**Robotic lawn mower for managed gardens**

**Who and why**
- The buyer is a small garden-service integrator. It fits each mower to one customer's lawn, then maintains it.
- It needs access to the controls and wiring, and wants to replace damaged parts singly.

**Volume and cost**
- 40 a year.
- A middle-priced product: cost matters, and this volume can't carry expensive tooling.

**Targets**
- At most 800 long, 650 wide and 330 mm high.
- At most 15 kg, carried by one person.
- Cutting width at least 200 mm; cutter speed 3,150 rpm.
- Cutting height from 35 to 50 mm or wider, set by hand without tools.
- At least 0.35 m/s, and slopes up to 15%.
- 1.5 hours of mowing at 60 W average, on a 25.9 V battery.

**Safety**
- Blades stop within 2 s when a bystander stops the mower, lifts it or opens it.
- The stop can be hit without careful aim.
- Hands and feet are kept from the blades on all sides.
- It notices a bump from any side at full speed, and survives it.
- It will be assessed to EN 50636-2-107.

**Site**
- Rain, sun and wet grass, 5 to 40 °C.
- A buried boundary wire is already laid.
- The dock has two sprung contacts, 56 mm apart and about 100 mm above the ground, giving 29.4 V at 1.5 A. The mower may arrive slightly off line.

**Maker**
- A small workshop with turning, milling, welding, sheet cutting and bending, vacuum forming, and filament and powder printers with 200 mm cubes of room. Job shops supply castings, mouldings, spinnings, circuit boards and coatings.

**Design reasoning**

**What the lawn asks**

I size the drive at the full 15 kg, a weight of 147 N. A 15% slope takes 22 N, and rolling in grass, assumed at 0.1 of the weight, takes 15 N. The wheels must push with about 37 N. For knocks I triple the static wheel loads.

**1. Two driven wheels behind, two casters in front**

Driving the rear wheels at different speeds turns the mower on the spot. A steered front axle at 40° on this 386 mm wheelbase would need a radius of 386 / tan 40° = 460 mm.

One central caster would save parts. With the centre of mass estimated a third of the way forward, its tipping line passes 141 mm from that centre. Two casters, 148 mm apart, move the line out to 176 mm.

**2. A swinging-blade disc between the axles**

Three razor blades pivot 85 mm from the axis and sweep a 224 mm circle. A rigid bar would pass a stone's blow to the motor shaft; these blades swing back. At 3,150 rpm each 3 g blade pulls 0.003 × 0.0945 × 330² = 31 N.

- The disc is 4 mm milled polycarbonate, because a print can split along its layers. Steel bushes take the blade screws' clamping.
- A spun aluminium shield ends 4 mm below the blades. It clears the casters' sweep by almost 9 mm.
- The motor gives 0.14 N m × 330 rad/s = 46 W and drives the disc directly. An aluminium plate leads its heat into the shield.

**3. Only the cutter moves for height**

Moving the whole chassis would also shift the boundary coils and dock contacts. Instead, the motor's cup slides in a tower, on an M12 x 1.75 screw turned by a knob. The 30 mm travel takes 17 turns and gives 30 to 60 mm. The thread's 2.9° lead angle holds by friction.

The cup has 0.8 mm of play over 86 mm of guidance at the lowest cut, so the blade tips can move about 1 mm. Both stops act between metal parts of the screw and nut, so no print bears a jam's axial force.

**4. The gearbox gives torque, not support**

A wheel carries about 49 N on the level, or 147 N in a knock, 60 mm outside the gearbox face. Mounted on the gearbox's shaft, it would put 8.8 N m on the output bearings. Each wheel therefore has its own stainless axle in two 6802 bearings, 15 mm apart. The outer one sees 147 × 53.5 / 15 = 524 N, against a static rating of about 1.2 kN.

The motors are rated at 2.5 N m and 31 rpm. On 250 mm wheels that gives 40 N and 0.4 m/s. The studded treads need a grip of about 0.37.

The motor pods are ASA, which stays stiffer than PETG beside a warm motor. A knock puts 147 N × 156 mm = 23 N m on each pod's root, or about 240 N on each lower screw. The tub wall is thickened there to 12 mm.

**5. The whole shell is the bumper**

A front bar would miss side contacts. The shell floats on four rubber buffers of 6 N/mm each. The wheels' 40 N shifts it 1.7 mm, which Hall sensors read from two magnets. At 15 kg and 0.4 m/s it moves 0.405 × √(15 / 24,000) = 10 mm, with 243 N. The fenders clear the wheels by 11 mm.

An injection mould can't pay at 40 a year. A vacuum-formed skin would need its flanges, buffer sockets, hinge lugs and dock funnels added separately. I print 20 ASA sections with 3 mm walls, each within the 200 mm printers, then dowel, bond, fill and paint them. The blades stay about 170 mm inside the outer hem. A ribbed apron closes the tail, except for a 110 x 32 mm opening that serves as the carrying handle.

Carried so, the mower would hang from the buffers' rubber alone. Two 2 mm steel ropes therefore also tie the shell to the tub. Each has about 78 mm of rope over a 59 mm span, which an 11 mm bump stretches only to 61 mm.

**6. The hatch is the stop button**

A bare 40 mm button is a small target. A hatch about 376 by 176 mm rests on it instead. Pressing the hatch down by 0.9° moves the button 283 × tan 0.9° = 4.4 mm; it latches at 3.5 mm. It cuts motor power and drops a relay that brakes the disc through a resistor. Opening the hatch also drops the relay. The hatch's front half is red, with STOP painted on it in white, because a black hatch would hide the button.

**7. The casters feel a lift**

Each stem drops 8 mm when unloaded, taking a magnet away from its sensor. When both drop, the relay opens without the controller. Raising only the tail leaves the casters loaded, so a tilt switch on the main board opens the relay by itself too.

**8. Battery, dock and wires**

- A 25.9 V, 4.5 Ah pack holds 117 Wh, or 1.9 hours at 60 W. It lies low under the rear tub.
- Two nickel-plated brass tongues, 56 mm apart, stand behind funnels that guide the dock's contacts.
- Two coils on the sensor board, at the front of the tub, find the boundary wire.
- No cable crosses an endlessly turning joint. The cutter's lead has a slack loop for the height travel.

**Making 40 a year**

- Filament printing: ASA for shell, hatch and pods; PETG for tub, tower, wheels and casters. Wheels are split into thirds to fit the printers. Caster bearing seats are bored afterwards.
- Turning: aluminium flanges, hubs and spacers; stainless axles, pins and height screw; brass nut.
- Sheet cutting: 5 mm ASA lid, foam gaskets, stainless splice plates and battery strap, brass contacts.
- Bought: motors, pack, bearings, buffers, steel ropes, blades, switches, seals and fasteners.

**Building and servicing it**

1. Dowel and bond the three tub sections; fit inserts and splice plates.
2. Fit pods, drives and casters.
3. Fit contacts, boards and tower, then the cup with its motor and shield.
4. Fit the height screw and cup lid, then close the tub, with a steel rope under one lid screw on each side.
5. Add the buffers, control panel and knob, then the battery box.
6. Bond the shell, screw it to its buffers and to the ropes, and hinge the hatch.
7. Bolt on the wheels; fit the disc and blades last.

Blades unscrew from below. The battery box comes off downward, and a 90 mm plug under the hatch opens the way to the fuse. A damaged bonded shell section must be cut out.

**Check against the brief**

- Size: met, 694 x 583 x 291 mm within 800 x 650 x 330 mm.
- Mass: met on an estimate of 12 kg, with 15 allowed; to be weighed. Carrying by the handle hangs the mower from its rubber buffers and needs a test. The steel ropes are there to hold shell and tub together if the rubber tears.
- Cutting width and height: met, 224 mm for 200, and 30 to 60 mm for 35 to 50.
- Cutter speed: met at the motor's rating, 3,150 rpm at 24 V and 0.14 N m; not shown once the pack sinks below 24 V. The speed under load must be worked out at the pack's cut-off voltage.
- Ground speed: met, 0.4 m/s where 0.35 is asked.
- 15% slope: to be tested. Each wheel needs 2.3 N m against 2.5 rated, which holds only if rolling stays near 0.1 of the weight; grip on wet grass is also open.
- Running time: met, 1.9 hours over the 1.5 needed, if the 60 W average holds; to be tested.
- Dock and boundary wire: contact spacing met at 56 mm and height at 98 mm; 29.4 V suits the pack's seven cells, at 4.2 V each. Charging at 1.5 A, docking and wire sensing to be tested.
- Stop within 2 s: estimated at 1.6 s; to be tested.
- Stop without aim: to be tested. Near the hinge, the hatch needs much more force. The front half, which is the red one, needs at most about 1.6 times the button's own force.
- Lift: to be tested. If only the tail is raised, the casters stay loaded and the stop relies on the tilt switch. Its angle is to be found by test, above the slope's 8.5° and without tripping on bumps. Facing uphill, the tail must turn through more than 17° to reach it, so the 2 s must be timed there too.
- Bumps: to be tested. Lengthwise, the travel leaves under 1 mm of the 11 mm clearance, on an assumed buffer stiffness; sideways, a 15 kg mower's 10 mm may just close the 9.5 mm gap behind the wheel's inner rim. The wheel wells must be widened, or the buffers made stiffer than 6.8 N/mm each.
- Hands and feet, and EN 50636-2-107: to be assessed, also at the notches ahead of the wheels, where the hem rises from 44 to 78 mm. If a probe reaches the blades there, the notches must be lowered.
- Weather: to be tested, especially the PETG cup round the cutting motor at 40 °C.
- Access: met for the controls, under the hatch, and for the fuse and the battery, main switch and stop plugs, through the service plug; the rest of the wiring in the tub needs the shell, buffers and lid off.
- Single replacement of parts: met for screwed parts, missed for the bonded sections of shell, tub and wheels. The shell's sections must be screwed at their seams, which will then show, and do without their dowels, which point several ways and would lock each section in. Still to be worked out are how to screw flanges only 4 mm thick, where a tool reaches them, and what lines the sections up.
- Cost: not costed; bought parts, print hours and finishing must be priced before release. Filling and painting 20 sections is the price of avoiding moulds.

The pod screws' hold in printed plastic also needs a pull test, and so does the steel ropes', at three times the full weight, or about 440 N. The wheels have no brake; gear friction must hold the mower on a slope, since shorted motor windings only slow it. If it creeps on 15% with the power off, the gearmotors need spring-applied brakes, at extra cost and with the main board moved, since its edge lies 1.5 mm from their ends.

The model that follows doesn't have the screwed seams, nor the wider wheel wells or stiffer buffers. They, a proven angle for the tilt switch and a proven hold on slopes must come before release. For the tub and wheels, would complete spares do?

design.py (build123d, millimetres) builds the pieces and their assembly, and ends with product, the parts list, where each made piece names the folder of its shop programs. Its other words: bodies: what moves as one, the first standing still; joins: how the copies of a body hold; joints: a tree, each at 0 in the pose drawn; stops: copies that meet at the end of a range; couples: gears, screws, belts and cables; followers: pushed along until they touch; rolls: how it runs on the floor; cables: drawn only; order: each copy with the way it comes from, and how far; show: about six seconds of the product at work; along: threaded on before the wire is fixed; yearly: how many are made in a year; spec: the ratings, loads, sizes and flows of such a product; drives: what moves each axis; tools: tool points with their payload. Part 1 of 3:

FILE: design.py
"""A printed robotic lawn mower: two driven wheels at the rear, two casters in front, one cutting disc.

x points to the nose, y to the mower's left, z up; the origin is on the ground under the middle of the drive axle.
"""
import functools
import math

from build123d import *


BELOW, ABOVE = (Align.CENTER, Align.CENTER, Align.MAX), (Align.CENTER, Align.CENTER, Align.MIN)
SIDES = (1, -1)  # left, right

# ================================================================ axes
AXLE_Z = 125
TREAD_IN, TREAD_W = 229, 50
CUT_X, CUT_Z, CUT_TRAVEL = 225, 45, 15  # the blades cut at 30 to 60
CASTER_X, CASTER_Y, CASTER_R, TRAIL = 416, 74, 40, 30
CASTER_DROP = 8  # when the mower is lifted, each caster's stem slides down from under its sensor
HINGE_X, HINGE_Z, HATCH_OPEN = 42, 238, 102
HATCH_PRESS = 0.9  # the hatch is the stop bar: it lies on the stop button, and a hand pushes it down by this angle

# ================================================================ fasteners
M3_CLEAR, M4_CLEAR, M6_CLEAR = 3.4, 4.5, 6.6
INSERT_D, INSERT_L, INSERT_HOLE = 5, 8, 10  # M4 heat-set inserts, drawn at the size of their hole: the knurl melts into its wall
TAPPER_D, TAPPER_L, TAPPER_PILOT, TAPPER_CLEAR = 2.9, 9.5, 2.3, 3.2  # thread-forming screws
DOWEL_D, MAGNET_D, MAGNET_H = 4, 10, 5
PRESS, METAL_PRESS = 0.1, 0.01  # how tight a bearing sits in a bored print, and in aluminium
SEAL_WASHER, M4_WASHER, THIN_NUT_H = (4.5, 7, 1), (4.3, 9, 0.8), 2  # bonded seal, ISO 7089 and ISO 4035 for M4
M6_WASHER, LARGE_WASHER, M8_THIN_NUT = (6.4, 12, 1.6), (6.4, 18, 1.6), (8, 13, 4)  # ISO 7089, ISO 7093 and ISO 4035

# ================================================================ shell
WALL, FLANGE_T, FLANGE_SHIFT = 3, 4, (-5, -9, -10)  # the flanges stand in from the wall by this much
HEM_Z = 44
# The left half of the hull: x, the deck's height in the middle, then (y, z) of each crease from the deck down, and the hem's y.
#      x  deck     foot        lip        ridge      shoulder     waist       ledge       step      groove      cheek      bulge    hem
HULL = [
    (-120, 171, (116, 171), (140, 190), (236, 200), (262, 186), (270, 160), (272, 120), (273, 100), (274, 82), (275, 72), (275, 60), 276),
    (-95, 180, (117, 181), (140, 203), (240, 216), (264, 200), (271, 162), (273, 120), (274, 100), (275, 82), (276, 72), (276, 60), 276),
    (-40, 200, (116, 201), (138, 217), (254, 250), (270, 228), (274, 166), (275, 122), (276, 100), (276, 82), (277, 72), (277, 60), 277),
    (20, 220, (112, 221), (134, 229), (268, 262), (276, 240), (277, 170), (277, 124), (278, 102), (278, 82), (278, 72), (278, 60), 278),
    (60, 230, (108, 230), (132, 233), (272, 259), (278, 240), (279, 173), (279, 126), (279, 106), (279, 82), (279, 72), (279, 60), 279),
    (100, 238, (104, 238), (130, 239), (268, 251), (276, 232), (279, 177), (279, 131), (279, 112), (279, 82), (279, 72), (279, 60), 279),
    (150, 247, (104, 247), (130, 247), (252, 247), (261, 240), (278, 190), (279, 146), (280, 123), (280, 82), (280, 73), (280, 60), 280),
    (200, 256, (104, 256), (130, 255), (219, 250), (229, 245), (265, 215), (272, 165), (278, 133), (280, 92), (282, 86), (284, 66), 283),
    (250, 260, (104, 260), (130, 260), (191, 256), (201, 253), (246, 227), (257, 177), (268, 155), (275, 121), (287, 103), (293, 76), 290),
    (300, 260, (103, 259), (128, 260), (170, 260), (181, 259), (226, 236), (240, 179), (251, 168), (262, 144), (283, 120), (296, 90), 288),
    (350, 255, (102, 254), (124, 258), (152, 260), (163, 259), (206, 239), (221, 176), (231, 169), (244, 147), (266, 127), (283, 104), 277),
    (400, 245, (100, 245), (117, 253), (133, 255), (143, 255), (184, 233), (200, 169), (211, 162), (223, 141), (243, 123), (261, 102), 255),
    (440, 236, (96, 235), (107, 251), (117, 250), (126, 246), (165, 226), (182, 162), (195, 153), (207, 130), (224, 113), (239, 95), 231),
    (480, 210, (70, 209), (90, 240), (100, 238), (109, 233), (144, 214), (164, 152), (177, 142), (189, 117), (202, 102), (213, 86), 204),
    (520, 164, (30, 164), (76, 221), (84, 220), (91, 216), (123, 199), (143, 140), (157, 129), (168, 104), (178, 91), (186, 76), 180),
    (545, 138, (9, 138), (70, 197), (77, 200), (84, 200), (109, 186), (129, 132), (143, 120), (154, 95), (162, 84), (168, 72), 163),
    (565, 122, (6, 122), (64, 170), (72, 177), (80, 180), (98, 170), (118, 125), (131, 112), (142, 88), (150, 78), (155, 68), 150),
]
# The front wall: a height, then its x at each of NOSE_Y
NOSE_Y = (-10, 45, 86, 125, 168, 205, 243, 310)
NOSE = [
    (30, 530, 523, 505, 479, 456, 439, 423, 390),
    (90, 549, 545, 528, 496, 464, 446, 428, 394),
    (150, 559, 557, 542, 521, 481, 452, 432, 397),
    (210, 556, 552, 543, 526, 500, 470, 440, 402),
    (270, 548, 544, 538, 524, 505, 480, 450, 410),
]
TAIL_X, TAIL_Y = -110, 118
APRON_Y, APRON_SEAM_Z, APRON_RIB = 200, 110, 14  # a ribbed apron shuts the tail down to the hem, and keeps hands and feet from the blades
HANDLE, HANDLE_Z = (110, 32), 140  # the mower is carried by this opening in the apron
# The scoop ahead of each fender: x, then (y, z) across it.
SCOOP = [
    (10, (100, 230), (135, 228), (185, 228), (235, 246), (290, 285)),
    (50, (96, 234), (135, 226), (185, 218), (235, 238), (290, 277)),
    (100, (96, 243), (140, 229), (190, 214), (235, 230), (290, 274)),
    (150, (96, 252), (140, 237), (188, 225), (230, 234), (290, 274)),
    (200, (96, 262), (140, 248), (182, 239), (220, 243), (280, 272)),
    (245, (96, 274), (140, 258), (176, 251), (210, 253), (265, 276)),
    (290, (96, 290), (140, 274), (172, 266), (205, 269), (255, 288)),
]
FENDER_R, FENDER_T, FENDER_IN, FENDER_OUT, FENDER_EDGE = 145.5, 9.5, 217, 281, 3
FENDER_FROM, FENDER_TO = -68, 133  # degrees from upright, forward is plus
FENDER_LEG = [(106, 107), (140, 126), (180, 138), (229, FENDER_R)]  # (y, radius) of the leg that joins it to the tail
FENDER_SLANT = [(-38, 286), (-49, 275), (-70, 266), (-100, 258), (-145, 240)]  # (x, y) of its cut rear corner
WINDOW_X = -101
WINDOW_RIM = [(21, 132), (48, 143), (74, 157), (94, 171), (108, 190), (112, 206), (110, 220)]  # (x, y)
WINDOW_Y, WINDOW_FALL = 140, 0.9  # its floor falls 0.9 a millimetre toward the wheel
WINDOW_FLOOR = [(WINDOW_X, 202), (21, 222), (74, 231), (100, 240), (116, 262)]  # (x, z) at WINDOW_Y
AXLE_ROOM_R, AXLE_ROOM_Y, FLOOR_END_Y = 50, 180, 184
HOLLOW_AT, HOLLOW_R = (58, 675, 30), 420  # the hollow round the notch is part of a ball
NOTCH = [(92, 27), (107, 35), (122, 52), (138, 70), (155, 78), (172, 73), (180, 57), (180, 36)]  # (x, z)
DOCK_FUNNEL, DOCK_Z = [(533, 24, 12), (535, 24, 12), (557, 49, 28)], 101  # x, width and height: it leads a sprung contact of the dock onto its tongue
# Each section fits a printer of 200 x 200 x 200 and is dowelled and bonded to the next; the seams are filled and painted over
SEAM_X, SEAM_Y, SEAM_Z = (16, 214, 412), 98, 130
ROW_X, ROW_Y = (-140, *SEAM_X, 570), (SEAM_Y, SEAM_Y, SEAM_Y, 56)  # the middle strip narrows at the nose
SEAM_PINS = [[(50, 212), (250, 265)], [(93, 251), (256, 190), (277, 84)], [(45, 235), (160, 232), (241, 85)]]  # (y, z) at each SEAM_X
ROW_Z = (APRON_SEAM_Z, SEAM_Z, SEAM_Z, SEAM_Z)
SIDE_PINS = [[(-103, 75), (-20, 202)], [(48, 221), (192, 248)], [(240, 253), (374, 244)], [(428, 232), (548, 170)]]  # (x, z) at each ROW_Y
LEVEL_PINS = [[(-103, 112), (-100.5, 185)], [(160, 273), (200, 272)], [(238, 267), (382, 232)], [(428, 203), (540, 71)]]  # (x, y) at each ROW_Z
SEAM_PIN_L, BLUNT = 6, 0.4
BUFFER_D, BUFFER_H, BUFFER_STUD, BUFFER_THREAD = 20, 25, 18, 6  # M6 stud below, M6 thread above
SOCKET_D, SOCKET_LIP, SOCKET_FLOOR, SOCKET_WELL, SOCKET_DRAIN = 28, 2, 5, 13.5, 4  # each socket is screwed to its buffer from under the hatch
FINGER_X, FINGER_Y, FINGER_Z, FINGER_D = 450, 45, 168, 15  # each carries a magnet over a bump sensor

# ================================================================ hatch
#      x  ridge   trough      rib       valley      rail       edge
HATCH = [
    (26, 252, (34, 242), (37, 245), (78, 232), (83, 231), (88, 225)),
    (91, 275, (34, 264), (37, 267), (78, 256), (83, 254), (88, 248)),
    (160, 288, (34, 278), (37, 281), (78, 271), (83, 269), (88, 263)),
    (220, 291, (34, 282), (37, 285), (78, 275), (83, 274), (88, 268)),
    (280, 287, (34, 278), (37, 281), (77, 271), (84, 271), (88, 267)),
    (345, 272, (34, 264), (37, 267), (62, 260), (86, 264), (88, 261)),
    (410, 253, (34, 245), (37, 248), (43, 247), (86, 255), (88, 253)),
]
HATCH_HALF, HATCH_GAP, HATCH_SEAM_X = 88, 1, 218
HATCH_PLAN = [(30, 0), (33, 37), (35, 70), (40, 90), (394, 90), (395, 55), (400, 38), (406, 0)]
HATCH_ROOM_X, HATCH_RIB_Z, HEEL_R = (52, 366), 269, 12
RECESS_X, LEDGE_GAP = 38, 0.6  # the recess begins here; the pressed hatch stops on the catches, this far above the ledge
LEDGE = [(26, 215), (100, 231), (200, 249), (250, 253), (300, 253), (350, 248), (420, 233.5)]  # (x, z) of the recess's floor
LEDGE_T, OPENING_X, OPENING_Y, RAIL_H = 4, (62, 366), 78, 26
DRAIN_D, REAR_DRAIN, FRONT_DRAIN = 4, (41, 60), (402, 0)  # rain leaves the recess at its lowest places
LUG_Y, LUG_R, LUG_FOOT, HINGE_PIN_L = (14, 26), 6, (53, 219), 24
CATCH_X, CATCH_Y, CATCH_Z, CATCH_D, CATCH_SINK = 377, 12, 246, 16, 2.4  # the magnets stay apart: 4 N at rest, 20 N with the hatch pressed
STOP_PAD_D, REED_MAGNET_Z = 24, 265  # the pad on the stop button, and the magnet over the hatch switch
GRIP_HALF, GRIP = 14, [(392, 247), (408, 250.5)]  # (x, z) of the undercut for a fingertip

# ================================================================ drive wheels; heights run outward from the tread's inner face
RIM_R, TREAD_R = 109, 117
WHEEL_R, STUD_D, STUD_L, STUDS = 125, 8, 27, 18
LIP = [(98, 15), (104, 37), (111, 24)]  # (radius, half width) of the lips that hold the tread on the disc
SPOKES, DISC_W, FLOOR_T, RIM_TOP_T, RIM_FOOT_T = 6, 47, 5, 4, 13
SPOKE_PITCH, BACK_RIM = 360 / SPOKES, (4, 1.5)  # width and height of the rim on the inner face
#       radius, then (half width, height) of the spoke's top, shoulder and foot
SPOKE = [(30, (0.5, 13.5), (8.5, 8), (11, 4)), (55, (0.5, 24), (13, 15.5), (19, 4)), (92, (10, 41), (20, 28), (33, 4)), (107, (14, 46.5), (48, 40), (53, 4))]
SPOKE_BACK = [(44, 8.5, 3, 5), (102, 21, 4, 20)]  # the hollow behind it: radius, half widths at its mouth and floor, depth
SECTORS, TREAD_SEAM = 3, 35  # discs and treads are printed in thirds
KEY_W, KEY_H, KEY_Z = 8, 3, 22
CAP_R, CAP_TOP, CAP_RING, DISH_R, DISH_Z = 37.5, 17, 4, 45, 3
CAP_HEX, CAP_BOSS_R, CAP_BOSS_H, BOND = 62, 28, 5, 0.15

# ================================================================ wheel drives; heights run outward along the axle
MOTOR_Y, GEARMOTOR_D, GEARBOX_L, CAN_L, ENCODER_L = 194, 42, 53, 67, 15
GEARBOX_PCD, GEARBOX_PILOT, SHAFT_D, SHAFT_FLAT, DRIVE_SHAFT_L = 35, 25, 8, 3, 20  # the 42 mm gearbox face: 4 x M4 on 35, pilot 25
POD_PLATE, POD_D, POD_BORE, POD_BOLTS, POD_SPIGOT = (60, 96, 8), 58, 50, (36, 78), 54
FLANGE_D, FLANGE_PCD, FLANGE_RIM, FLANGE_H, FLANGE_SINK, FLANGE_SINK_D = 72, 60, 4, 24, 18, 8
FLANGE_SPIGOT, FLANGE_RECESS, FLANGE_BOSS, FLANGE_LIP = (49.7, 6), 42.6, 46, 21.5
RING_GROOVE = (46.2, -4.7, -1.5)  # root diameter, from, to: for an O-ring 46 x 2.5
# Each wheel runs on an axle of its own in two bearings; the gearbox's shaft floats in the axle's D bore and gives torque only
WHEEL_BEARING, BEARING_Z = (15, 24, 5, 17.9), (4, 19)  # 6802: bore, outside, width, inner ring
AXLE_FROM, AXLE_STEPS, AXLE_HEX = 2.5, [(17.5, BEARING_Z[0]), (WHEEL_BEARING[0] + METAL_PRESS, 24.2), (11.5, 36)], 10  # (diameter, to): head, journal, hexagon
AXLE_MOUTH, D_BORE, D_PLAY, WHEEL_BOLT_D = 8.2, (8.5, 20.5), 0.03, 6  # the D bore's ends, and its play a side
HUB_STEPS, HUB_PCD, HUB_HEX, HUB_SINK_D = [(17.5, 25.5), (56, 30), (18, 36.4)], 44, 10.05, 9  # (diameter, to): nose, flange, pilot

# ================================================================ tub
TUB_X, TUB_HALF, TUB_CORNER, TUB_WALL = (-78, 116, 312, 496), 98, 18, 3  # rear, two seams, front
TUB_Z, FLOOR_Z, RIM_Z, RIM_W = 95, 99, 158, 8
GASKET_T, GASKET_GAP, LID_T = 3, 2, 5  # soft foam (20 kPa) is squeezed from 3 to 2
LID_Z = RIM_Z + GASKET_GAP
BOSS_Y, BOSS_D, COLLAR_D, GASKET_LAND = 83, 12, 9, 3.5
LID_SCREW_X, POST_X, POST_Y = (-56, 170, 260, 474), (72, 354), 80
FRAME_T, FRAME_Z, FRAME_Y = 8, 111, 82  # the sections are dowelled and bonded on these frames
FRAME_PINS, FRAME_PIN_L = (70, 105), 12  # (y, z)
SPLICE, SPLICE_PITCH, SPLICE_Y = (42, 16, 1.5), 26, 84  # plates under the floor take the pull across each seam
PAD_W, PAD_T = 100, 12  # the wall is thicker behind each pod
VENT_Y, VENT_Z, VENT_D = 45, 133, 12
SERVICE_AT, SERVICE_D = (118, 12), 90  # a rubber plug in the lid, under the hatch, opens the way to the fuse and the power plugs
POST_THREAD, POST_COLLAR_D, POST_INSERT = 6, 16, (7, 12)  # M6 heat-set inserts for the buffers' studs
BUFFER_TOP = LID_Z + LID_T + BUFFER_H
# Slack wire ropes hold the shell to the tub if a buffer tears: each runs from a lid screw to the beam beside the hatch's opening
LINK_X, LINK_Z, LINK_D, LINK_EYE, LINK_BOW = LID_SCREW_X[1], 230, 2, (M4_CLEAR, 12, 1), (56, 190)  # the eyes' bore, outside and thickness; (y, z) of the bow

# ================================================================ battery, boards and contacts
PACK, PACK_X, PACK_Z = (132, 72, 40), 4, 50  # seven cells in series, two in parallel
BOX_X, BOX_HALF, BOX_FLANGE, BOX_FLANGE_T = (-65, 91), 51, 13, 4
BOX_SCREWS, LEAD_HOLE = ((-45, 58), (60, 58)), (80, 24, 14, 40)  # x, y, and for the hole its width and length
STRAP, STRAP_SCREW_Y = (20, 94, 1.5), 42
PACK_PAD, PACK_PAD_PITCH = (15, 54), 70  # two foam pads press the pack against the strap
PACK_PLUG, PACK_PLUG_AT, PACK_SOCKET_DEPTH = (14, 15.6, 5.2), (19, 22), 5  # XT30 (2+2), with the thermistor's pins; (y, height) on the pack's end
BOARD_T, BOARD_CORNER, BOARD_POST_D = 1.6, 4, 8
MAIN_BOARD, MAIN_AT, MAIN_HOLES = (240, 115), (54, 0, 116), (114, 51.5)
BOARD_RESTS = [(51, 53), (51, -53), (57, 0), (-52, -53)]  # posts under the plugs
# Where the plugs stand on the main board
SOCKETS = {"battery": (36, 44), "thermistor": (22, 44), "main switch": (66, 44), "charge": (104, 44), "stop": (66, 16), "left motor": (-8, 38), "left encoder": (-92, 40),
           "right motor": (-8, -38), "right encoder": (-92, -40), "cutter": (36, -38), "brake": (0, -10), "panel": (-92, -21), "sensors": (-52, -46)}
# The sensor board lies parts down, close over the casters' stems and under the shell's magnets
SENSOR_BOARD, SENSOR_AT, SENSOR_HOLES, SENSOR_SOCKET = (160, 56), (434, 0, 147), (30, 22), (0, -18)  # across and along the mower
CONTACT_Y, CONTACT_Z, CONTACT_T, CONTACT_W, CONTACT_LEG, CONTACT_TONGUE, CONTACT_BEND = 28, 98, 1, 16, 18, 25, 1
CONTACT_SCREW_Z, CONTACT_TIP, TERMINAL_T, TERMINAL_L = 108, 4, 0.8, 18

# ================================================================ cutting unit; heights are above the blades
BLADE, BLADE_HOLE, BLADE_HEEL, BLADE_BEVEL, BLADE_R, BLADES = (35, 18, 0.6), 6.3, 8, 1.5, 85, 3
DISC_D, DISC_Z, DISC_T, DISC_PCD, DISC_BORE = 190, 1, 4, 28, 12.1
BUSH, BUSH_FLANGE, BUSH_PLAY = (10, 7), (13, 2.5), 0.1  # each blade screw tightens on a steel bush, whose oval can't turn in the disc
DISC_HUB_STEPS, DISC_HUB_Z, DISC_SET_Z = [(12, 3.5), (40, 9.5), (18, 17.5), (30, 19.5)], 1.5, 13.5  # pilot, flange, barrel, slinger
CUTTER_D, CUTTER_L, CUTTER_PCD, CUTTER_PILOT, CUTTER_SHAFT_L = 58, 90, 44, 20, 23
END_THREAD = (3, 9)  # the shaft's centre hole, DIN 332 DS M3: a screw draws the hub against the shaft's end
CUP_D, CUP_WALL, CUP_Z, CUP_FLOOR, CUP_TOP, CUP_FLANGE = 80, 3.5, 23.5, 5, 159, (100, 10)
DISC_SEAT_Z = CUP_Z + CUP_FLOOR - CUTTER_SHAFT_L - DISC_HUB_Z
CUP_LID_T, CUP_LID_PCD, CUP_KEY, CABLE_SLOT = 8, 69, (20, 45), 14  # the key's width and reach
LEAD_GROMMET = (4, 8, 11)  # bore, waist and flanges: it grips the motor's lead
# The cup's floor is aluminium: it leads the motor's heat into the shield, which the disc fans.
PLATE_RIM, PLATE_SPIGOT, PLATE_RECESS_D = 2, (72.6, 8), 54
PLATE_RING, PLATE_GROOVE = (69, 2.5), (69.2, 2.5, 5.7)  # an O-ring, and its groove's root diameter, from and to
MOTOR_RING, MOTOR_GROOVE = (51, 1.5), (2, 1.15)  # an O-ring under the motor's face, and its groove's width and depth
SHIELD_T, SHIELD_HOLE, SHIELD_PCD, SHIELD_BEND = 1.5, 56, 88, 12
SHIELD = [(SHIELD_HOLE / 2, 0), (62, 0), (116, 4), (123.5, 16), (124.5, 24)]  # (radius, depth) of its inside: the rim ends 4 below the blades
NUT_STEPS, NUT_PCD, LEAD_D, LEAD_PITCH = [(18, 10), (36, 13)], 27, 12, 1.75

# ================================================================ tower and height screw; heights are above the ground
TOWER_D, TOWER_BORE, TOWER_TOP, TOWER_FOOT, TOWER_PCD = 90, 80.8, 234, (124, 10), 112
WIPER_GROOVE = (85, 3.8)  # for an O-ring 80 x 3
DUCT_X, DUCT_HALF, SHOULDER_T, SHOULDER_W = 126, 36, 5, 11
CAP_T, CAP_CORNER, CAP_HUB, CAP_SCREWS = 6, 8, (28, 8), ((-35, 35), (48, 39), (114, 39))
CAP_COLLAR_D, SCREW_RING, SCREW_RING_SEAT = 7, (10, 2), (13.4, 2.6)  # an O-ring 10 x 2 seals the height screw and brakes it
# The tower's cap is the control panel
ROCKER_AT, ROCKER_HOLE, PANEL_T = (62, -20), (12.9, 19.2), 2
STOP_AT, STOP_HOLE, STOP_H, STOP_TRAVEL = (100, 0), 22.3, 26, 5  # a standard 22 mm push-button hole; the button latches after 3.5
START_AT, LAMP_AT, REED_AT, PANEL_HOLE = (82, -26), (82, 26), (60, 24), 8.2  # start button, status lamp and hatch switch, all M8
REED_Z, REED_L = 218, 38
PANEL_Z = TOWER_TOP + CAP_T
SCREW_Z = 181
SCREW_STEPS = [(9.5, 7), (LEAD_D, 46), (9.5, 49), (20, 52.7), (10, 78)]  # tip, thread, relief, collar, journal
STOP_PIN = (4, 4, 16)  # diameter, height and length: the nut ends its travel on this pin and on the collar, so no print bears the jam
KNOB_Z, KNOB_HUB, KNOB_GRIP, KNOB_FLUTES, KNOB_PIN = 244, (24, 8), (64, 12), 12, (3, 4)  # the pin's diameter and height

# ================================================================ casters
CASTER_BEARING, CASTER_W, CASTER_SOCKET_D = (8, 22, 7, 12.5), 32, 32  # 608: bore, outside, width, inner ring
SEAT_DEPTH = 7.1  # a little deeper than the bearing, so that the spacer sets the pair
SWIVEL_NECK, SWIVEL_CAP = (28, 6), (27.6, 1.6, 22)  # a rubber cap shuts each swivel off from the tub: bore, wall and depth
SPACER_D, SPACER_BORE, SPACER_L = 12, 8.2, 3
CHEEK_T, CROWN_T, CROWN_R, AXLE_EYE_R, WHEEL_ROOM = 6, 12, 17, 11, 5
PIN_HEAD, PIN_FLATS, PIN_D, PIN_THREAD_Z, PIN_L = (14, 4), 12, 7.99, 48, 61
SWIVEL_FROM, SWIVEL_THREAD_TO, SWIVEL_COLLAR, STEM = -20.5, -13, (18, -1), (7.95, 46.5)  # heights above the tub's underside; the stem slides in its bearings
CLIP, CLIP_GROOVE_W, LIFT_MAGNET = (6, 12, 0.7), 0.75, (4, 3)  # DIN 6799 ends the drop; the magnet gives its sensor 29 mT, and 3 mT when dropped
CROWN_WASHER = (8.4, 24, 2)  # ISO 7093, sunk in the fork's crown: it spreads the nut's load on the print
FORK_HALF = CASTER_W / 2 + SPACER_L + CHEEK_T
CROWN_Z = TUB_Z - SPACER_L - CROWN_T


# ================================================================ helpers
def both_sides(points):
    """Each (a, y) and its mirror image (a, -y)."""
    return [(a, side * y) for a, y in points for side in SIDES]


def round_of(diameter, count, start=0):
    """Points on a bolt circle."""
    return [(diameter / 2 * math.cos(a := math.radians(start + 360 * k / count)), diameter / 2 * math.sin(a)) for k in range(count)]


def facing(point, way):
    """The place at point whose z points that way."""
    return Plane(point, z_dir=way).location


def bore(diameter, depth):
    """Sinks a flat-bottomed hole at each current place."""
    Cylinder(diameter / 2, depth, align=BELOW, mode=Mode.SUBTRACT)


def slab(x, y, z, mode=Mode.ADD):
    """A block between the limits x, y and z."""
    with Locations((min(x), min(y), min(z))):
        Box(abs(x[1] - x[0]), abs(y[1] - y[0]), abs(z[1] - z[0]), align=Align.MIN, mode=mode)


def stepped(steps, inside=0, start=0, chamfer_by=0.5):
    """The half section of a turned piece from its (diameter, to) steps, with the outer edges broken."""
    points, z = [(inside / 2, start)], start
    for k, (d, to) in enumerate(steps):
        r, c = d / 2, chamfer_by
        points += [(r - c, z), (r, z + c)] if k == 0 or steps[k - 1][0] < d else [(r, z)]
        points += [(r, to - c), (r - c, to)] if k == len(steps) - 1 or steps[k + 1][0] < d else [(r, to)]
        z = to
    return points + [(inside / 2, z)]


def turned(section, mode=Mode.ADD):
    """Revolves a half section of (radius, z) about z."""
    with BuildSketch(Plane.XZ) as sketch:
        Polygon(*section, align=None)
    revolve(sketch.sketch, Axis.Z, mode=mode)


def dowel_holes(length):
    """The blind holes for a dowel on both sides of a seam at z = 0, with their lead-ins."""
    r, deep = DOWEL_D / 2 + 0.1, length / 2 + 0.2
    half = [(r + 0.5, 0.1), (r, 0.6), (r, deep), (0, deep)]
    with BuildPart() as holes:
        turned([*((a, -z) for a, z in half[::-1]), *half])
    return holes.part


def eased(rows, step=20):
    """Rows at even steps of x, on curves that pass through the given rows and never overshoot them."""
    flat = [[v for item in row for v in (item if isinstance(item, tuple) else (item,))] for row in rows]
    rates = [[(v - u) / (b[0] - a[0]) for u, v in zip(a, b)] for a, b in zip(flat, flat[1:])]
    slopes = [rates[0], *([2 * p * q / (p + q) if p * q > 0 else 0 for p, q in zip(a, b)] for a, b in zip(rates, rates[1:])), rates[-1]]
    count, out = round((flat[-1][0] - flat[0][0]) / step), []
    for i in range(count + 1):
        x = flat[0][0] + (flat[-1][0] - flat[0][0]) * i / count
        k = max(j for j in range(len(flat) - 1) if flat[j][0] <= x)
        h = flat[k + 1][0] - flat[k][0]
        t = (x - flat[k][0]) / h
        out.append([(1 + 2 * t) * (1 - t) ** 2 * a + t * (1 - t) ** 2 * h * p + t * t * (3 - 2 * t) * b + t * t * (t - 1) * h * q
                    for a, b, p, q in zip(flat[k], flat[k + 1], slopes[k], slopes[k + 1])])
    return out


def sunk(net, depth):
    """A net of section points moved depth into the body; each point stays in its section."""
    out = []
    for k, row in enumerate(net):
        before, after, moved = net[max(k - 1, 0)], net[min(k + 1, len(net) - 1)], []
        for i, point in enumerate(row):
            normals = [(b - a).cross(after[i] - before[i]).normalized() for a, b in zip(row[max(i - 1, 0):i + 1], row[max(i, 1):i + 2])]
            way = sum(normals, Vector())
            way = Vector(0, way.Y if i else 0, way.Z).normalized()
            moved.append(point + way * (depth * len(normals) / sum(way.dot(n) for n in normals)))
        out.append(moved)
    return out


def lines(points):
    return [Edge.make_line(a, b) for a, b in zip(points, points[1:])]


def curve(points):
    return Edge.make_spline(points, parameters=list(range(len(points))))


def across(y):
    """The upright plane at y, to draw (x, z) on; its normal points to -y."""
    return Plane.XZ.offset(-y)


# ================================================================ shell: the left half is built, and mirrored for the right
def hull(wall):
    """The creased body from tail to nose; with a wall, the room inside it."""
    net = [[Vector(r[0], 0, r[1]), *(Vector(r[0], y, z) for y, z in zip(r[2:-1:2], r[3:-1:2])), Vector(r[0], r[-1], HEM_Z)] for r in eased(HULL)]
    sections = []
    for top, *creases, bulge, hem in sunk(net, wall) if wall else net:
        closing = [Vector(top.X, hem.Y, HEM_Z - wall), Vector(top.X, -wall, HEM_Z - wall), Vector(top.X, -wall, top.Z)]
        sections.append(Wire([*lines(closing + creases), Edge.make_bezier(creases[-1], bulge, closing[0])]))
    return Solid.make_loft(sections)


def plan(wall):
    """What ends the hull in front and behind."""
    tail = ((WINDOW_X - 4, NOSE_Y[-1]), (WINDOW_X - 4, WINDOW_Y), (TAIL_X, TAIL_Y), (TAIL_X, NOSE_Y[0]))
    sections = []
    for z, *nose in NOSE:
        front = [Vector(x - 1.3 * wall, y, z) for x, y in zip(nose, NOSE_Y)]
        sections.append(Wire([curve(front), *lines([front[-1], *(Vector(x + wall, y, z) for x, y in tail), front[0]])]))
    return Solid.make_loft(sections)


def scoop(wall):
    """The valley between the deck and a fender."""
    sections, sky = [], 310
    for r in eased(SCOOP):
        floor = [Vector(r[0], y, z - 1.1 * wall) for y, z in zip(r[1::2], r[2::2])]
        sections.append(Wire([curve(floor), *lines([floor[-1], Vector(r[0], floor[-1].Y, sky), Vector(r[0], floor[0].Y, sky), floor[0]])]))
    return Solid.make_loft(sections)


def window(wall):
    """The pocket inboard of a wheel."""
    rear, drop = WINDOW_X - 6 * wall, wall * math.hypot(1, WINDOW_FALL)
    rim = [(x + 0.8 * wall, y - 0.7 * wall) for x, y in WINDOW_RIM[:-2]] + [(x + wall, y + k * wall) for k, (x, y) in enumerate(WINDOW_RIM[-2:])]
    floor = [(x + 0.4 * wall, z - drop) for x, z in WINDOW_FLOOR]
    with BuildPart() as pocket:
        with BuildSketch(Plane.XY.offset(100)):
            with BuildLine():
                Spline(*rim)
                Polyline(rim[-1], (rear, rim[-1][1]), (rear, rim[0][1] - 2), (rim[0][0] - 8, rim[0][1] - 2), rim[0])
            make_face()
        extrude(amount=200)
        with BuildSketch(across(WINDOW_Y)):
            with BuildLine():
                Spline(*floor[1:])
                Polyline(floor[-1], (floor[-1][0], 400), (rear - 1, 400), (rear - 1, floor[0][1] - wall), floor[1])
            make_face()
        extrude(amount=130, dir=(0, 1, -WINDOW_FALL), both=True, mode=Mode.INTERSECT)
    return pocket.part


def fender():
    """The band over a wheel, with the leg that joins it to the tail."""
    inner = FENDER_R - FENDER_T
    under = [(y, r - FENDER_T) for y, r in FENDER_LEG[:-1]] + [(FENDER_IN, inner)]
    with BuildPart() as band:
        with BuildSketch(Plane((0, 0, AXLE_Z), x_dir=(0, 1, 0), z_dir=(1, 0, 0)).rotated((0, FENDER_FROM, 0))) as profile:
            with BuildLine():
                Spline(*FENDER_LEG, tangents=((1, 0.6), (1, 0)))
                Polyline(FENDER_LEG[-1], (FENDER_OUT, FENDER_R), (FENDER_OUT, inner), *under[::-1], FENDER_LEG[0])
            make_face()
            fillet(profile.vertices().group_by(Axis.X)[-1].sort_by(Axis.Y)[-1], FENDER_EDGE)
        revolve(axis=Axis((0, 0, AXLE_Z), (0, 1, 0)), revolution_arc=FENDER_TO - FENDER_FROM)
        slab((WINDOW_X - 0.5, 200), (0, FENDER_IN), (0, 300), Mode.SUBTRACT)
        slab((WINDOW_X - 1, 200), (0, WINDOW_Y - 2), (0, 300), Mode.SUBTRACT)
        slab((-200, 200), (0, TAIL_Y - 1), (0, 300), Mode.SUBTRACT)
        with BuildSketch(Plane.XY.offset(AXLE_Z)):
            with BuildLine():
                Spline(*FENDER_SLANT)
                Polyline(FENDER_SLANT[-1], (FENDER_SLANT[-1][0], FENDER_SLANT[0][1]), FENDER_SLANT[0])
            make_face()
        extrude(amount=160, mode=Mode.SUBTRACT)
    return band.part


def sculpted(wall):
    """The hull with its scoop, window and hollow; with a wall, the room inside."""
    with BuildPart() as part:
        add(hull(wall))
        add(plan(wall), mode=Mode.INTERSECT)
        add(scoop(wall), mode=Mode.SUBTRACT)
        add(window(wall), mode=Mode.SUBTRACT)
        with Locations(HOLLOW_AT):
            Sphere(HOLLOW_R + wall, mode=Mode.SUBTRACT)
    return part.part


def flanged_room():
    """The room inside the shell, less the flanges along its seams."""
    room = sculpted(WALL)
    with BuildPart() as flanges:
        for x in SEAM_X:
            slab((x - FLANGE_T, x + FLANGE_T), (-10, 310), (30, 300))
        for rear, front, y in ((ROW_X[0], SEAM_X[-1], SEAM_Y), (SEAM_X[-1], ROW_X[-1], ROW_Y[-1])):
            slab((rear, front), (y - FLANGE_T, y + FLANGE_T), (30, 300))
            slab((max(rear, FENDER_R - FENDER_T), front), (y, 310), (SEAM_Z - FLANGE_T, SEAM_Z + FLANGE_T))
        add(room.translate(FLANGE_SHIFT), mode=Mode.SUBTRACT)
        # the apron's ribs: along its seams, along its hem, and the bar over the handle
        for y, z in (((SEAM_Y - FLANGE_T, SEAM_Y + FLANGE_T), (30, 200)), ((SEAM_Y, APRON_Y), (APRON_SEAM_Z - FLANGE_T, APRON_SEAM_Z + FLANGE_T)),
                     ((-10, APRON_Y), (30, HEM_Z + 2 * FLANGE_T)), ((-10, SEAM_Y), (HANDLE_Z + HANDLE[1] / 4, 200))):
            slab((TAIL_X, TAIL_X + APRON_RIB), y, z)
    with BuildPart() as part:
        add(room)
        add(flanges.part, mode=Mode.SUBTRACT)
    return part.part


def over_ledge(lift, height):
    """A band of that height over the hatch's ledge, across the shell's middle strip."""
    with BuildPart() as band:
        with BuildSketch(Plane.XZ):
            with BuildLine():
                low, high = (Spline(*((x, z + up) for x, z in LEDGE)) for up in (lift, lift + height))
                Line(low @ 0, high @ 0)
                Line(low @ 1, high @ 1)
            make_face()
        extrude(amount=SEAM_Y, both=True)
    return band.part


def hatch_frame():
    """The frame under the hatch's recess, with the sockets that sit on the buffers."""
    with BuildPart() as frame:
        slab((RECESS_X - LEDGE_T, SEAM_X[-1] - FLANGE_T + 1), (0, SEAM_Y - 2), (200, 270))
        add(over_ledge(-LEDGE_T, LEDGE_T + 5.3), mode=Mode.INTERSECT)
        with BuildPart(mode=Mode.SUBTRACT):
            slab(OPENING_X, (-1, OPENING_Y), (200, 270))
        with BuildPart():
            with Locations(*((x, POST_Y, BUFFER_TOP - SOCKET_LIP) for x in POST_X)):
                Cylinder(SOCKET_D / 2, 70, align=ABOVE)
            add(over_ledge(2, 40), mode=Mode.SUBTRACT)
    return frame.part


@functools.cache
def half_shell():
    """The left half of the shell in one piece."""
    with BuildPart() as shell:
        add(sculpted(0))
        add(flanged_room(), mode=Mode.SUBTRACT)
        # wheel well, room for the motor pod, fender
        for radius, y in ((FENDER_R - FENDER_T / 2, FENDER_IN + 1), (AXLE_ROOM_R, AXLE_ROOM_Y)):
            with Locations(facing((0, y, AXLE_Z), (0, -1, 0))):
                bore(2 * radius, 140)
        add(fender())
        # the notch, which also cuts the fender to a point
        with BuildSketch(across(APRON_Y)):
            with BuildLine():
                Spline(*NOTCH)
                Polyline(NOTCH[-1], (NOTCH[-1][0], 0), (-150, 0), (-150, APRON_SEAM_Z), (60, APRON_SEAM_Z), (NOTCH[0][0] - 20, NOTCH[0][1]), NOTCH[0])
            make_face()
        extrude(amount=-120, mode=Mode.SUBTRACT)
        # the hatch's recess and opening
        with BuildPart(mode=Mode.SUBTRACT):
            slab(OPENING_X, (-1, OPENING_Y), (200, 270))
        add(hatch_frame())
        with BuildPart(mode=Mode.SUBTRACT):
            with BuildSketch(Plane.XY.offset(200)):
                side, front = HATCH_HALF + HATCH_GAP, [(x + HATCH_GAP, y) for x, y in HATCH_PLAN[:3:-1]]
                Polygon((RECESS_X, side), (RECESS_X, -1), (front[0][0], -1), *front[1:-1], (front[-1][0], side), align=None)
            extrude(amount=90)
            add(over_ledge(0, 40), mode=Mode.INTERSECT)
        with Locations(*(facing(point, way) for seam, way in SHELL_DOWELS for row in seam for point in row)):
            add(dowel_holes(SEAM_PIN_L), mode=Mode.SUBTRACT)
    return shell.part


@functools.cache
def shell_row(row):
    with BuildPart() as part:
        slab(ROW_X[row:row + 2], (-10, 320), (0, 320))
        add(half_shell(), mode=Mode.INTERSECT)
    return part.part


@functools.cache
def left_section(row, z):
    """One printed section of the left side, from its level seam up or down to z."""
    with BuildPart() as part:
        slab((-200, 600), (ROW_Y[row], 320), (ROW_Z[row], z))
        add(shell_row(row), mode=Mode.INTERSECT)
    return part.part


def blunted(section, *ways):
    """Takes the point off the corner that stands out furthest each way."""
    box = section.bounding_box()
    with BuildPart() as part:
        add(section)
        for way in map(Vector, ways):
            split(bisect_by=Plane((box.max if sum(way) > 0 else box.min) - way * BLUNT, z_dir=way), keep=Keep.BOTTOM)
    return part.part


def mirrored(section):
    with BuildPart() as part:
        add(section)
        mirror(about=Plane.XZ, mode=Mode.REPLACE)
    return part.part


def middle_half(row):
    """The left half of a section of the middle strip."""
    with BuildPart() as part:
        slab((-200, 600), (-10, ROW_Y[row]), (0, 320))
        add(shell_row(row), mode=Mode.INTERSECT)
    return part.part


UPPER, LOWER = 320, 0


def make_left_fender():
    with BuildPart() as part:
        add(left_section(0, UPPER))
        # over the motor pod the window's floor ends square, not in a feather edge
        slab((-AXLE_ROOM_R / 2, SEAM_X[0] + 1), (FLOOR_END_Y, FENDER_IN), (AXLE_Z, AXLE_Z + AXLE_ROOM_R + 15), Mode.SUBTRACT)
    return blunted(part.part, (-1, 0, 0))


def make_left_apron():
    return left_section(0, LOWER)


def make_left_arch():
    return left_section(1, UPPER)


def make_left_notch():
    return left_section(1, LOWER)


def make_left_flank():
    return blunted(left_section(2, UPPER), (0, 1, 0))


def make_left_skirt():
    return blunted(left_section(2, LOWER), (0, -1, 0))


def make_left_horn():
    return blunted(left_section(3, UPPER), (1, 0, 0), (0, 1, 0))


def make_left_chin():
    return blunted(left_section(3, LOWER), (1, 0, 0), (0, 1, 0))


def make_right_fender():
    return mirrored(make_left_fender())


def make_right_apron():
    return mirrored(make_left_apron())


def make_right_arch():
    return mirrored(make_left_arch())


def make_right_notch():
    return mirrored(make_left_notch())


def make_right_flank():
    return mirrored(make_left_flank())


def make_right_skirt():
    return mirrored(make_left_skirt())


def make_right_horn():
    return mirrored(make_left_horn())


def make_right_chin():
    return mirrored(make_left_chin())


def make_tail_deck():
    with BuildPart() as part:
        add(middle_half(0))
        mirror(about=Plane.XZ)
        # the handle, with both edges eased
        for depth, flare in ((-0.5, 5), (2, 0), (APRON_RIB - 2, 0), (APRON_RIB + 0.5, 5)):
            with BuildSketch(Plane.YZ.offset(TAIL_X + depth)), Locations((0, HANDLE_Z)):
                SlotOverall(HANDLE[0] + flare, HANDLE[1] + flare)
        loft(ruled=True, mode=Mode.SUBTRACT)
    return part.part


def rail(x):
    """The beam beside the hatch's opening, from socket to socket: it carries the shell."""
    with BuildPart() as beam:
        slab(x, (OPENING_Y, SEAM_Y), (BUFFER_TOP, 270))
        add(over_ledge(-RAIL_H, RAIL_H - LEDGE_T + 0.5), mode=Mode.INTERSECT)
    return beam.part


def buffer_seat(x):
    """Sinks the buffer's seat and the well for its screw, which drains inward."""
    seat, well, clear = BUFFER_D / 2 + 0.2, SOCKET_WELL / 2, M6_CLEAR / 2
    with BuildPart(mode=Mode.PRIVATE) as room:
        turned([(0, -SOCKET_LIP), (seat + 1, -SOCKET_LIP), (seat, 1 - SOCKET_LIP), (seat, 0), (clear, 0), (clear, SOCKET_FLOOR), (well, SOCKET_FLOOR), (well, 70), (0, 70)])
        slab((-SOCKET_DRAIN / 2, SOCKET_DRAIN / 2), (-SOCKET_D, 0), (SOCKET_FLOOR, SOCKET_FLOOR + SOCKET_DRAIN))
    with Locations((x, POST_Y, BUFFER_TOP)):
        add(room.part, mode=Mode.SUBTRACT)


def make_rear_deck_frame():
    with BuildPart() as part:
        add(middle_half(1))
        add(rail((POST_X[0], SEAM_X[1])))
        # the hinge lug leans back, so that the hatch's heel passes under it
        with BuildSketch(across(LUG_Y[1])):
            with Locations((HINGE_X, HINGE_Z)):
                Circle(LUG_R)
            SlotCenterPoint(((HINGE_X + LUG_FOOT[0]) / 2, (HINGE_Z + LUG_FOOT[1]) / 2), (HINGE_X, HINGE_Z), 2 * LUG_R - 1)
        extrude(amount=LUG_Y[1] - LUG_Y[0])
        with Locations(facing((HINGE_X, LUG_Y[1], HINGE_Z), (0, 1, 0))):
            bore(DOWEL_D + 0.2, LUG_Y[1])
        with Locations(facing((LINK_X, OPENING_Y, LINK_Z), (0, -1, 0))):
            bore(INSERT_D, INSERT_HOLE)
        buffer_seat(POST_X[0])
        with Locations(REAR_DRAIN):
            Hole(DRAIN_D / 2, 300)
        mirror(about=Plane.XZ)
    return part.part


def make_front_deck_frame():
    with BuildPart() as part:
        add(middle_half(2))
        add(rail((SEAM_X[1], POST_X[1])))
        with Locations((CATCH_X, CATCH_Y, CATCH_Z)):
            Cylinder(CATCH_D / 2, MAGNET_H + CATCH_SINK + 3, align=BELOW)
            bore(MAGNET_D + 0.2, MAGNET_H + CATCH_SINK)
        buffer_seat(POST_X[1])
        mirror(about=Plane.XZ)
        with Locations(FRONT_DRAIN):
            Hole(DRAIN_D / 2, 300)
    return part.part


def funnel(wall):
    """The way in for a contact of the dock; with a wall, what surrounds it."""
    with BuildPart() as part:
        for x, width, height in DOCK_FUNNEL:
            with BuildSketch(Plane.YZ.offset(x)), Locations((CONTACT_Y, DOCK_Z)):
                RectangleRounded(width + 2 * wall, height + 2 * wall, 4 + wall)
        loft(ruled=True)
    return part.part


def make_nose():
    with BuildPart() as part:
        add(middle_half(3))
        with BuildPart():
            with Locations((FINGER_X, FINGER_Y, FINGER_Z)):
                Cylinder(FINGER_D / 2, 70, align=ABOVE)
            add(hull(WALL / 2), mode=Mode.INTERSECT)
        with Locations(facing((FINGER_X, FINGER_Y, FINGER_Z), (0, 0, -1))):
            bore(MAGNET_D + 0.2, MAGNET_H)
        with BuildPart():
            add(funnel(WALL))
            add(plan(WALL / 2), mode=Mode.INTERSECT)
        add(funnel(0), mode=Mode.SUBTRACT)
        mirror(about=Plane.XZ)
    return blunted(part.part, (0, 0, 1))


# ================================================================ hatch
def hatch_loft(wall):
    """The ribbed arch; with a wall, the room under it."""
    sections = []
    for x, ridge, *sizes in eased(HATCH):
        trough, rib, valley, rail, edge = zip(sizes[::2], sizes[1::2])
        creases = [trough, valley, (HATCH_HALF - wall, edge[1])] if wall else [trough, rib, valley, rail, edge]
        half = [Vector(x, y, z - 1.1 * wall) for y, z in creases] + [Vector(x, HATCH_HALF - wall, 200 - wall)]
        sections.append(Wire.make_polygon([Vector(x, 0, ridge - 1.1 * wall), *half, *(Vector(p.X, -p.Y, p.Z) for p in half[::-1])]))
    return Solid.make_loft(sections)


@functools.cache
def whole_hatch():
    heel_back, heel_front = ((HINGE_X + HEEL_R * math.cos(a), HINGE_Z + HEEL_R * math.sin(a)) for a in map(math.radians, (180, 270)))
    with BuildPart() as hatch:
        add(hatch_loft(0))
        with BuildSketch():
            Polygon(*HATCH_PLAN[::-1], *((x, -y) for x, y in HATCH_PLAN[1:-1]), align=None)
        extrude(amount=320, mode=Mode.INTERSECT)
        # underside: it follows the ledge, with room to be pressed, and turns on a round heel
        add(RELEASED * over_ledge(LEDGE_GAP - 60, 60), mode=Mode.SUBTRACT)
        with BuildSketch(Plane.XZ):
            with BuildLine():
                RadiusArc(heel_back, heel_front, -HEEL_R)
                Polyline(heel_front, (HATCH_ROOM_X[0] + 2, heel_front[1] - 6), (HATCH_ROOM_X[0] + 2, 200), (20, 200), (20, heel_back[1]), heel_back)
            make_face()
        extrude(amount=SEAM_Y, both=True, mode=Mode.SUBTRACT)
        # hollow, with a rib on each side of the seam, the stop button's pad and the boss for the switch's magnet
        with BuildPart(mode=Mode.SUBTRACT):
            slab(HATCH_ROOM_X, (-SEAM_Y, SEAM_Y), (200, 300))
            slab((HATCH_SEAM_X - FLANGE_T, HATCH_SEAM_X + FLANGE_T), (-SEAM_Y, SEAM_Y), (HATCH_RIB_Z, 300), Mode.SUBTRACT)
            for (x, y), z, d in ((STOP_AT, PANEL_Z + STOP_H, STOP_PAD_D), (REED_AT, REED_MAGNET_Z, CATCH_D)):
                with Locations((CUT_X + x, y, z)):
                    Cylinder(d / 2, 30, align=ABOVE, mode=Mode.SUBTRACT)
            add(hatch_loft(WALL), mode=Mode.INTERSECT)
        # room for the lugs, and the bores that turn on the pins
        with BuildSketch(Plane.XZ):
            with Locations((HINGE_X, HINGE_Z)):
                Circle(LUG_R + 1)
            Polygon((HINGE_X - 3, HINGE_Z + 6), (HINGE_X - 16, HINGE_Z + 1), (HINGE_X - 16, 210), (HINGE_X + 14, 210), (HINGE_X + 14, HINGE_Z + 6), align=None)
        extrude(amount=LUG_Y[1] + 0.4, both=True, mode=Mode.SUBTRACT)
        with Locations(facing((HINGE_X, 0, HINGE_Z), (0, 1, 0))):
            Cylinder(DOWEL_D / 2 + 0.15, 2 * (LUG_Y[0] + HINGE_PIN_L + 1), mode=Mode.SUBTRACT)
        with Locations(*HATCH_MAGNETS[:2]):
            Cylinder(CATCH_D / 2 + 1, 8, align=ABOVE, mode=Mode.SUBTRACT)
        with Locations(*HATCH_MAGNETS):
            bore(MAGNET_D + 0.2, MAGNET_H)
        with Locations(*(facing((HATCH_SEAM_X, y, z), (1, 0, 0)) for z, y in HATCH_PINS)):
            add(dowel_holes(SEAM_PIN_L), mode=Mode.SUBTRACT)
    return hatch.part


def make_hatch_rear():
    with BuildPart() as part:
        slab((0, HATCH_SEAM_X), (-100, 100), (0, 320))
        add(whole_hatch(), mode=Mode.INTERSECT)
    return part.part


def make_hatch_front():
    with BuildPart() as part:
        slab((HATCH_SEAM_X, 420), (-100, 100), (0, 320))
        add(whole_hatch(), mode=Mode.INTERSECT)
        with BuildSketch(Plane.XZ):
            Polygon((GRIP[0][0], 200), (GRIP[1][0], 200), *GRIP[::-1], align=None)
        extrude(amount=GRIP_HALF, both=True, mode=Mode.SUBTRACT)
    return part.part

# ================================================================ drive wheels
def wedge(start):
    """Keeps one third of the round, from that angle on."""
    with BuildSketch(Plane.XY.offset(-5)) as third:
        Polygon((0, 0), *((200 * math.cos(a), 200 * math.sin(a)) for a in (math.radians(start + k * 180 / SECTORS) for k in range(3))), align=None)
    extrude(third.sketch, TREAD_W + 10, mode=Mode.INTERSECT)


def make_wheel_sector():
    with BuildPart() as part:
        # two faceted spokes
        for r, *steps in SPOKE:
            with BuildSketch(Plane.YZ.offset(r)):
                Polygon(*steps[::-1], *((-t, z) for t, z in steps), align=None)
        spoke = loft(ruled=True, mode=Mode.PRIVATE)
        with PolarLocations(0, 2, -SPOKE_PITCH / 2, 2 * SPOKE_PITCH):
            add(spoke)
        Cylinder(RIM_R - 2, 2 * DISC_W, mode=Mode.INTERSECT)
        # floor and rim
        inside, back = RIM_R - BACK_RIM[0], -BACK_RIM[1]
        turned([(0, 0), (inside, 0), (inside, back), (RIM_R, back), (RIM_R, DISC_W), (RIM_R - RIM_TOP_T, DISC_W), (RIM_R - RIM_FOOT_T, FLOOR_T), (0, FLOOR_T)])
        wedge(-SPOKE_PITCH)
        for r, mouth, floor, depth in SPOKE_BACK:
            with BuildSketch(Plane.YZ.offset(r)):
                Polygon((-mouth, -0.1), (mouth, -0.1), (floor, depth), (-floor, depth), align=None)
        back = loft(ruled=True, mode=Mode.PRIVATE)
        with PolarLocations(0, 2, -SPOKE_PITCH / 2, 2 * SPOKE_PITCH):
            add(back, mode=Mode.SUBTRACT)
        # slots for the tread's keys, and the seat of the hub cap
        with BuildSketch(Plane.XY.offset(KEY_Z - 1)):
            with PolarLocations(RIM_R, 2, -SPOKE_PITCH / 2, 2 * SPOKE_PITCH):
                Rectangle(2 * (KEY_H + BOND), KEY_W + 2 * BOND)
        extrude(amount=DISC_W, mode=Mode.SUBTRACT)
        with BuildSketch():
            RegularPolygon(CAP_HEX / 2 + BOND, 6, major_radius=False)
        extrude(amount=FLOOR_T, mode=Mode.SUBTRACT)
        with Locations((0, 0, DISC_W)):
            bore(2 * (CAP_R + BOND), DISC_W - FLOOR_T)
    return part.part


def make_hub_cap():
    pilot = HUB_STEPS[-1][0] / 2 + BOND
    with BuildPart() as part:
        with BuildSketch(Plane.XZ):
            with BuildLine():
                Polyline((pilot, DISH_Z), (pilot, -CAP_BOSS_H + 0.6), (pilot + 0.6, -CAP_BOSS_H), (CAP_BOSS_R, -CAP_BOSS_H), (CAP_BOSS_R, FLOOR_T),
                         (CAP_R, FLOOR_T), (CAP_R, CAP_TOP - 1), (CAP_R - 1, CAP_TOP), (CAP_R - CAP_RING, CAP_TOP))
                RadiusArc((CAP_R - CAP_RING, CAP_TOP), (pilot, DISH_Z), DISH_R)
            make_face()
        revolve()
        with BuildSketch():
            RegularPolygon(CAP_HEX / 2, 6, major_radius=False, rotation=30)
            Circle(CAP_BOSS_R - 1, mode=Mode.SUBTRACT)
        extrude(amount=FLOOR_T)
        with Locations(*(facing((x, y, -CAP_BOSS_H), (0, 0, -1)) for x, y in round_of(HUB_PCD, 4, 45))):
            bore(INSERT_D, INSERT_HOLE - 1)
    return part.part


def make_tread():
    with BuildPart() as part:
        with BuildSketch():
            Circle(TREAD_R)
            Circle(RIM_R + BOND, mode=Mode.SUBTRACT)
        extrude(amount=TREAD_W)
        with BuildSketch(Plane.XY.offset(DISC_W)):
            with PolarLocations(0, SPOKES):
                Polygon(*((r, -t) for r, t in LIP), *LIP[::-1], align=None)
        extrude(amount=TREAD_W - DISC_W)
        with BuildSketch(Plane.XY.offset(KEY_Z)):
            with PolarLocations(RIM_R, SPOKES):
                Rectangle(2 * KEY_H, KEY_W)
        extrude(amount=DISC_W - KEY_Z)
        # two staggered rows of studs
        for z, start in ((0, 180 / STUDS), (TREAD_W - STUD_L, 0)):
            with BuildSketch(Plane.XY.offset(z)):
                with PolarLocations(WHEEL_R - STUD_D, STUDS, start):
                    SlotOverall(2 * STUD_D, STUD_D)
                Circle(TREAD_R - 1, mode=Mode.SUBTRACT)
            extrude(amount=STUD_L)
        wedge(TREAD_SEAM)
    return part.part


# ================================================================ wheel drives
def make_motor_pod():
    length, plate_t = MOTOR_Y - TUB_HALF, POD_PLATE[2]
    with BuildPart() as part:
        with BuildSketch():
            RectangleRounded(*POD_PLATE[:2], 8)
        extrude(amount=plate_t)
        with BuildSketch(Plane.XY.offset(plate_t)):
            RectangleRounded(POD_PLATE[0], POD_D + 8, 12)
        with BuildSketch(Plane.XY.offset(length / 2)):
            RectangleRounded(POD_D + 0.5, POD_D + 0.5, POD_D / 2 - 1)
        loft()
        turned([(0, plate_t), (POD_D / 2, plate_t), (POD_D / 2, length - 22), (FLANGE_D / 2, length - 13), (FLANGE_D / 2, length), (0, length)])
        turned([(0, 0), (POD_SPIGOT / 2 + 0.2, 0), (POD_SPIGOT / 2 + 0.2, 2), (POD_BORE / 2, 4.5), (POD_BORE / 2, length - 1.5), (POD_BORE / 2 + 0.8, length), (0, length)], Mode.SUBTRACT)
        with Locations((0, 0, plate_t)), GridLocations(*POD_BOLTS, 2, 2):
            bore(M4_CLEAR, plate_t)
        with Locations((0, 0, length)), Locations(*round_of(FLANGE_PCD, 4)):
            bore(INSERT_D, INSERT_HOLE)
    return part.part


def motor_flange_section():
    spigot, deep = FLANGE_SPIGOT[0] / 2, -FLANGE_SPIGOT[1]
    root, low, high = RING_GROOVE[0] / 2, *RING_GROOVE[1:]
    seat, lip, pilot = (WHEEL_BEARING[1] - METAL_PRESS) / 2, FLANGE_LIP / 2, GEARBOX_PILOT / 2
    lip_from, lip_to = BEARING_Z[0] + WHEEL_BEARING[2], BEARING_Z[1]
    outside = [(spigot - 0.5, deep), (spigot, deep + 0.5), (spigot, low), (root, low), (root, high), (spigot, high), (spigot, 0), (FLANGE_D / 2 - 0.5, 0), (FLANGE_D / 2, 0.5),
               (FLANGE_D / 2, FLANGE_RIM - 0.5), (FLANGE_D / 2 - 0.5, FLANGE_RIM), (FLANGE_BOSS / 2, FLANGE_RIM), (FLANGE_BOSS / 2, FLANGE_H - 0.5), (FLANGE_BOSS / 2 - 0.5, FLANGE_H)]
    inside = [(FLANGE_RECESS / 2 + 0.5, deep), (FLANGE_RECESS / 2, deep + 0.5), (FLANGE_RECESS / 2, 0), (pilot + 0.5, 0), (pilot, 0.5), (pilot, AXLE_FROM),
              (seat, AXLE_FROM + 0.5), (seat, lip_from), (lip, lip_from), (lip, lip_to), (seat, lip_to), (seat, FLANGE_H - 0.4), (seat + 0.4, FLANGE_H)]
    return outside, inside


def make_motor_flange():
    outside, inside = motor_flange_section()
    with BuildPart() as part:
        turned(outside + inside[::-1])
        with Locations((0, 0, FLANGE_H)):
            with Locations(*round_of(GEARBOX_PCD, 4, 45)):
                CounterBoreHole(M4_CLEAR / 2, FLANGE_SINK_D / 2, FLANGE_SINK, FLANGE_H)
            with Locations(*round_of(FLANGE_PCD, 4)):
                Hole(M4_CLEAR / 2)
    return part.part


def d_bore():
    """The section that takes the gearbox's shaft."""
    with BuildSketch() as section:
        Circle(SHAFT_D / 2 + D_PLAY)
        with Locations((-SHAFT_FLAT - D_PLAY, 0)):
            Rectangle(SHAFT_D, 2 * SHAFT_D, align=(Align.MAX, Align.CENTER), mode=Mode.SUBTRACT)
    return section.sketch


def make_wheel_axle():
    _, (_, shoulder), (blank, end) = AXLE_STEPS
    mouth, bolt = AXLE_MOUTH / 2, WHEEL_BOLT_D / 2
    with BuildPart() as part:
        turned(stepped(AXLE_STEPS, inside=WHEEL_BOLT_D, start=AXLE_FROM, chamfer_by=0.3))  # M6 at the outer end
        with BuildSketch(Plane.XY.offset(shoulder)):
            Circle(blank)
            RegularPolygon(AXLE_HEX / 2, 6, major_radius=False, mode=Mode.SUBTRACT)
        extrude(amount=end - shoulder, mode=Mode.SUBTRACT)
        cone = (mouth - bolt) / math.tan(math.radians(59))
        turned([(0, AXLE_FROM), (mouth + 0.4, AXLE_FROM), (mouth, AXLE_FROM + 0.4), (mouth, D_BORE[0]), (bolt, D_BORE[0] + cone), (0, D_BORE[0] + cone)], Mode.SUBTRACT)
        extrude(level(d_bore(), D_BORE[0]), D_BORE[1] - D_BORE[0], mode=Mode.SUBTRACT)
    return part.part


def make_wheel_hub():
    nose = AXLE_STEPS[1][1]
    with BuildPart() as part:
        turned(stepped(HUB_STEPS, start=nose, chamfer_by=0.3))
        with BuildSketch(Plane.XY.offset(nose)):
            RegularPolygon(HUB_HEX / 2, 6, major_radius=False)
        extrude(amount=HUB_STEPS[-1][1] - nose, mode=Mode.SUBTRACT)
        with Locations((0, 0, nose)):
            Cone(HUB_HEX / 2 + 0.5, HUB_HEX / 2 - 0.5, 1, align=ABOVE, mode=Mode.SUBTRACT)
        with Locations(*(facing((x, y, HUB_STEPS[0][1]), (0, 0, -1)) for x, y in round_of(HUB_PCD, 4, 45))):
            CounterSinkHole(M4_CLEAR / 2, HUB_SINK_D / 2, counter_sink_angle=90)
    return part.part


def motor_shaft(length, flat_from):
    """An 8 mm shaft along z from inside its motor, with a flat toward -x."""
    with BuildPart() as part:
        turned(stepped([(SHAFT_D - 0.02, length)], start=-15, chamfer_by=0.8))
        slab((-SHAFT_D, -SHAFT_FLAT), (-5, 5), (flat_from, length), Mode.SUBTRACT)
    return part.part
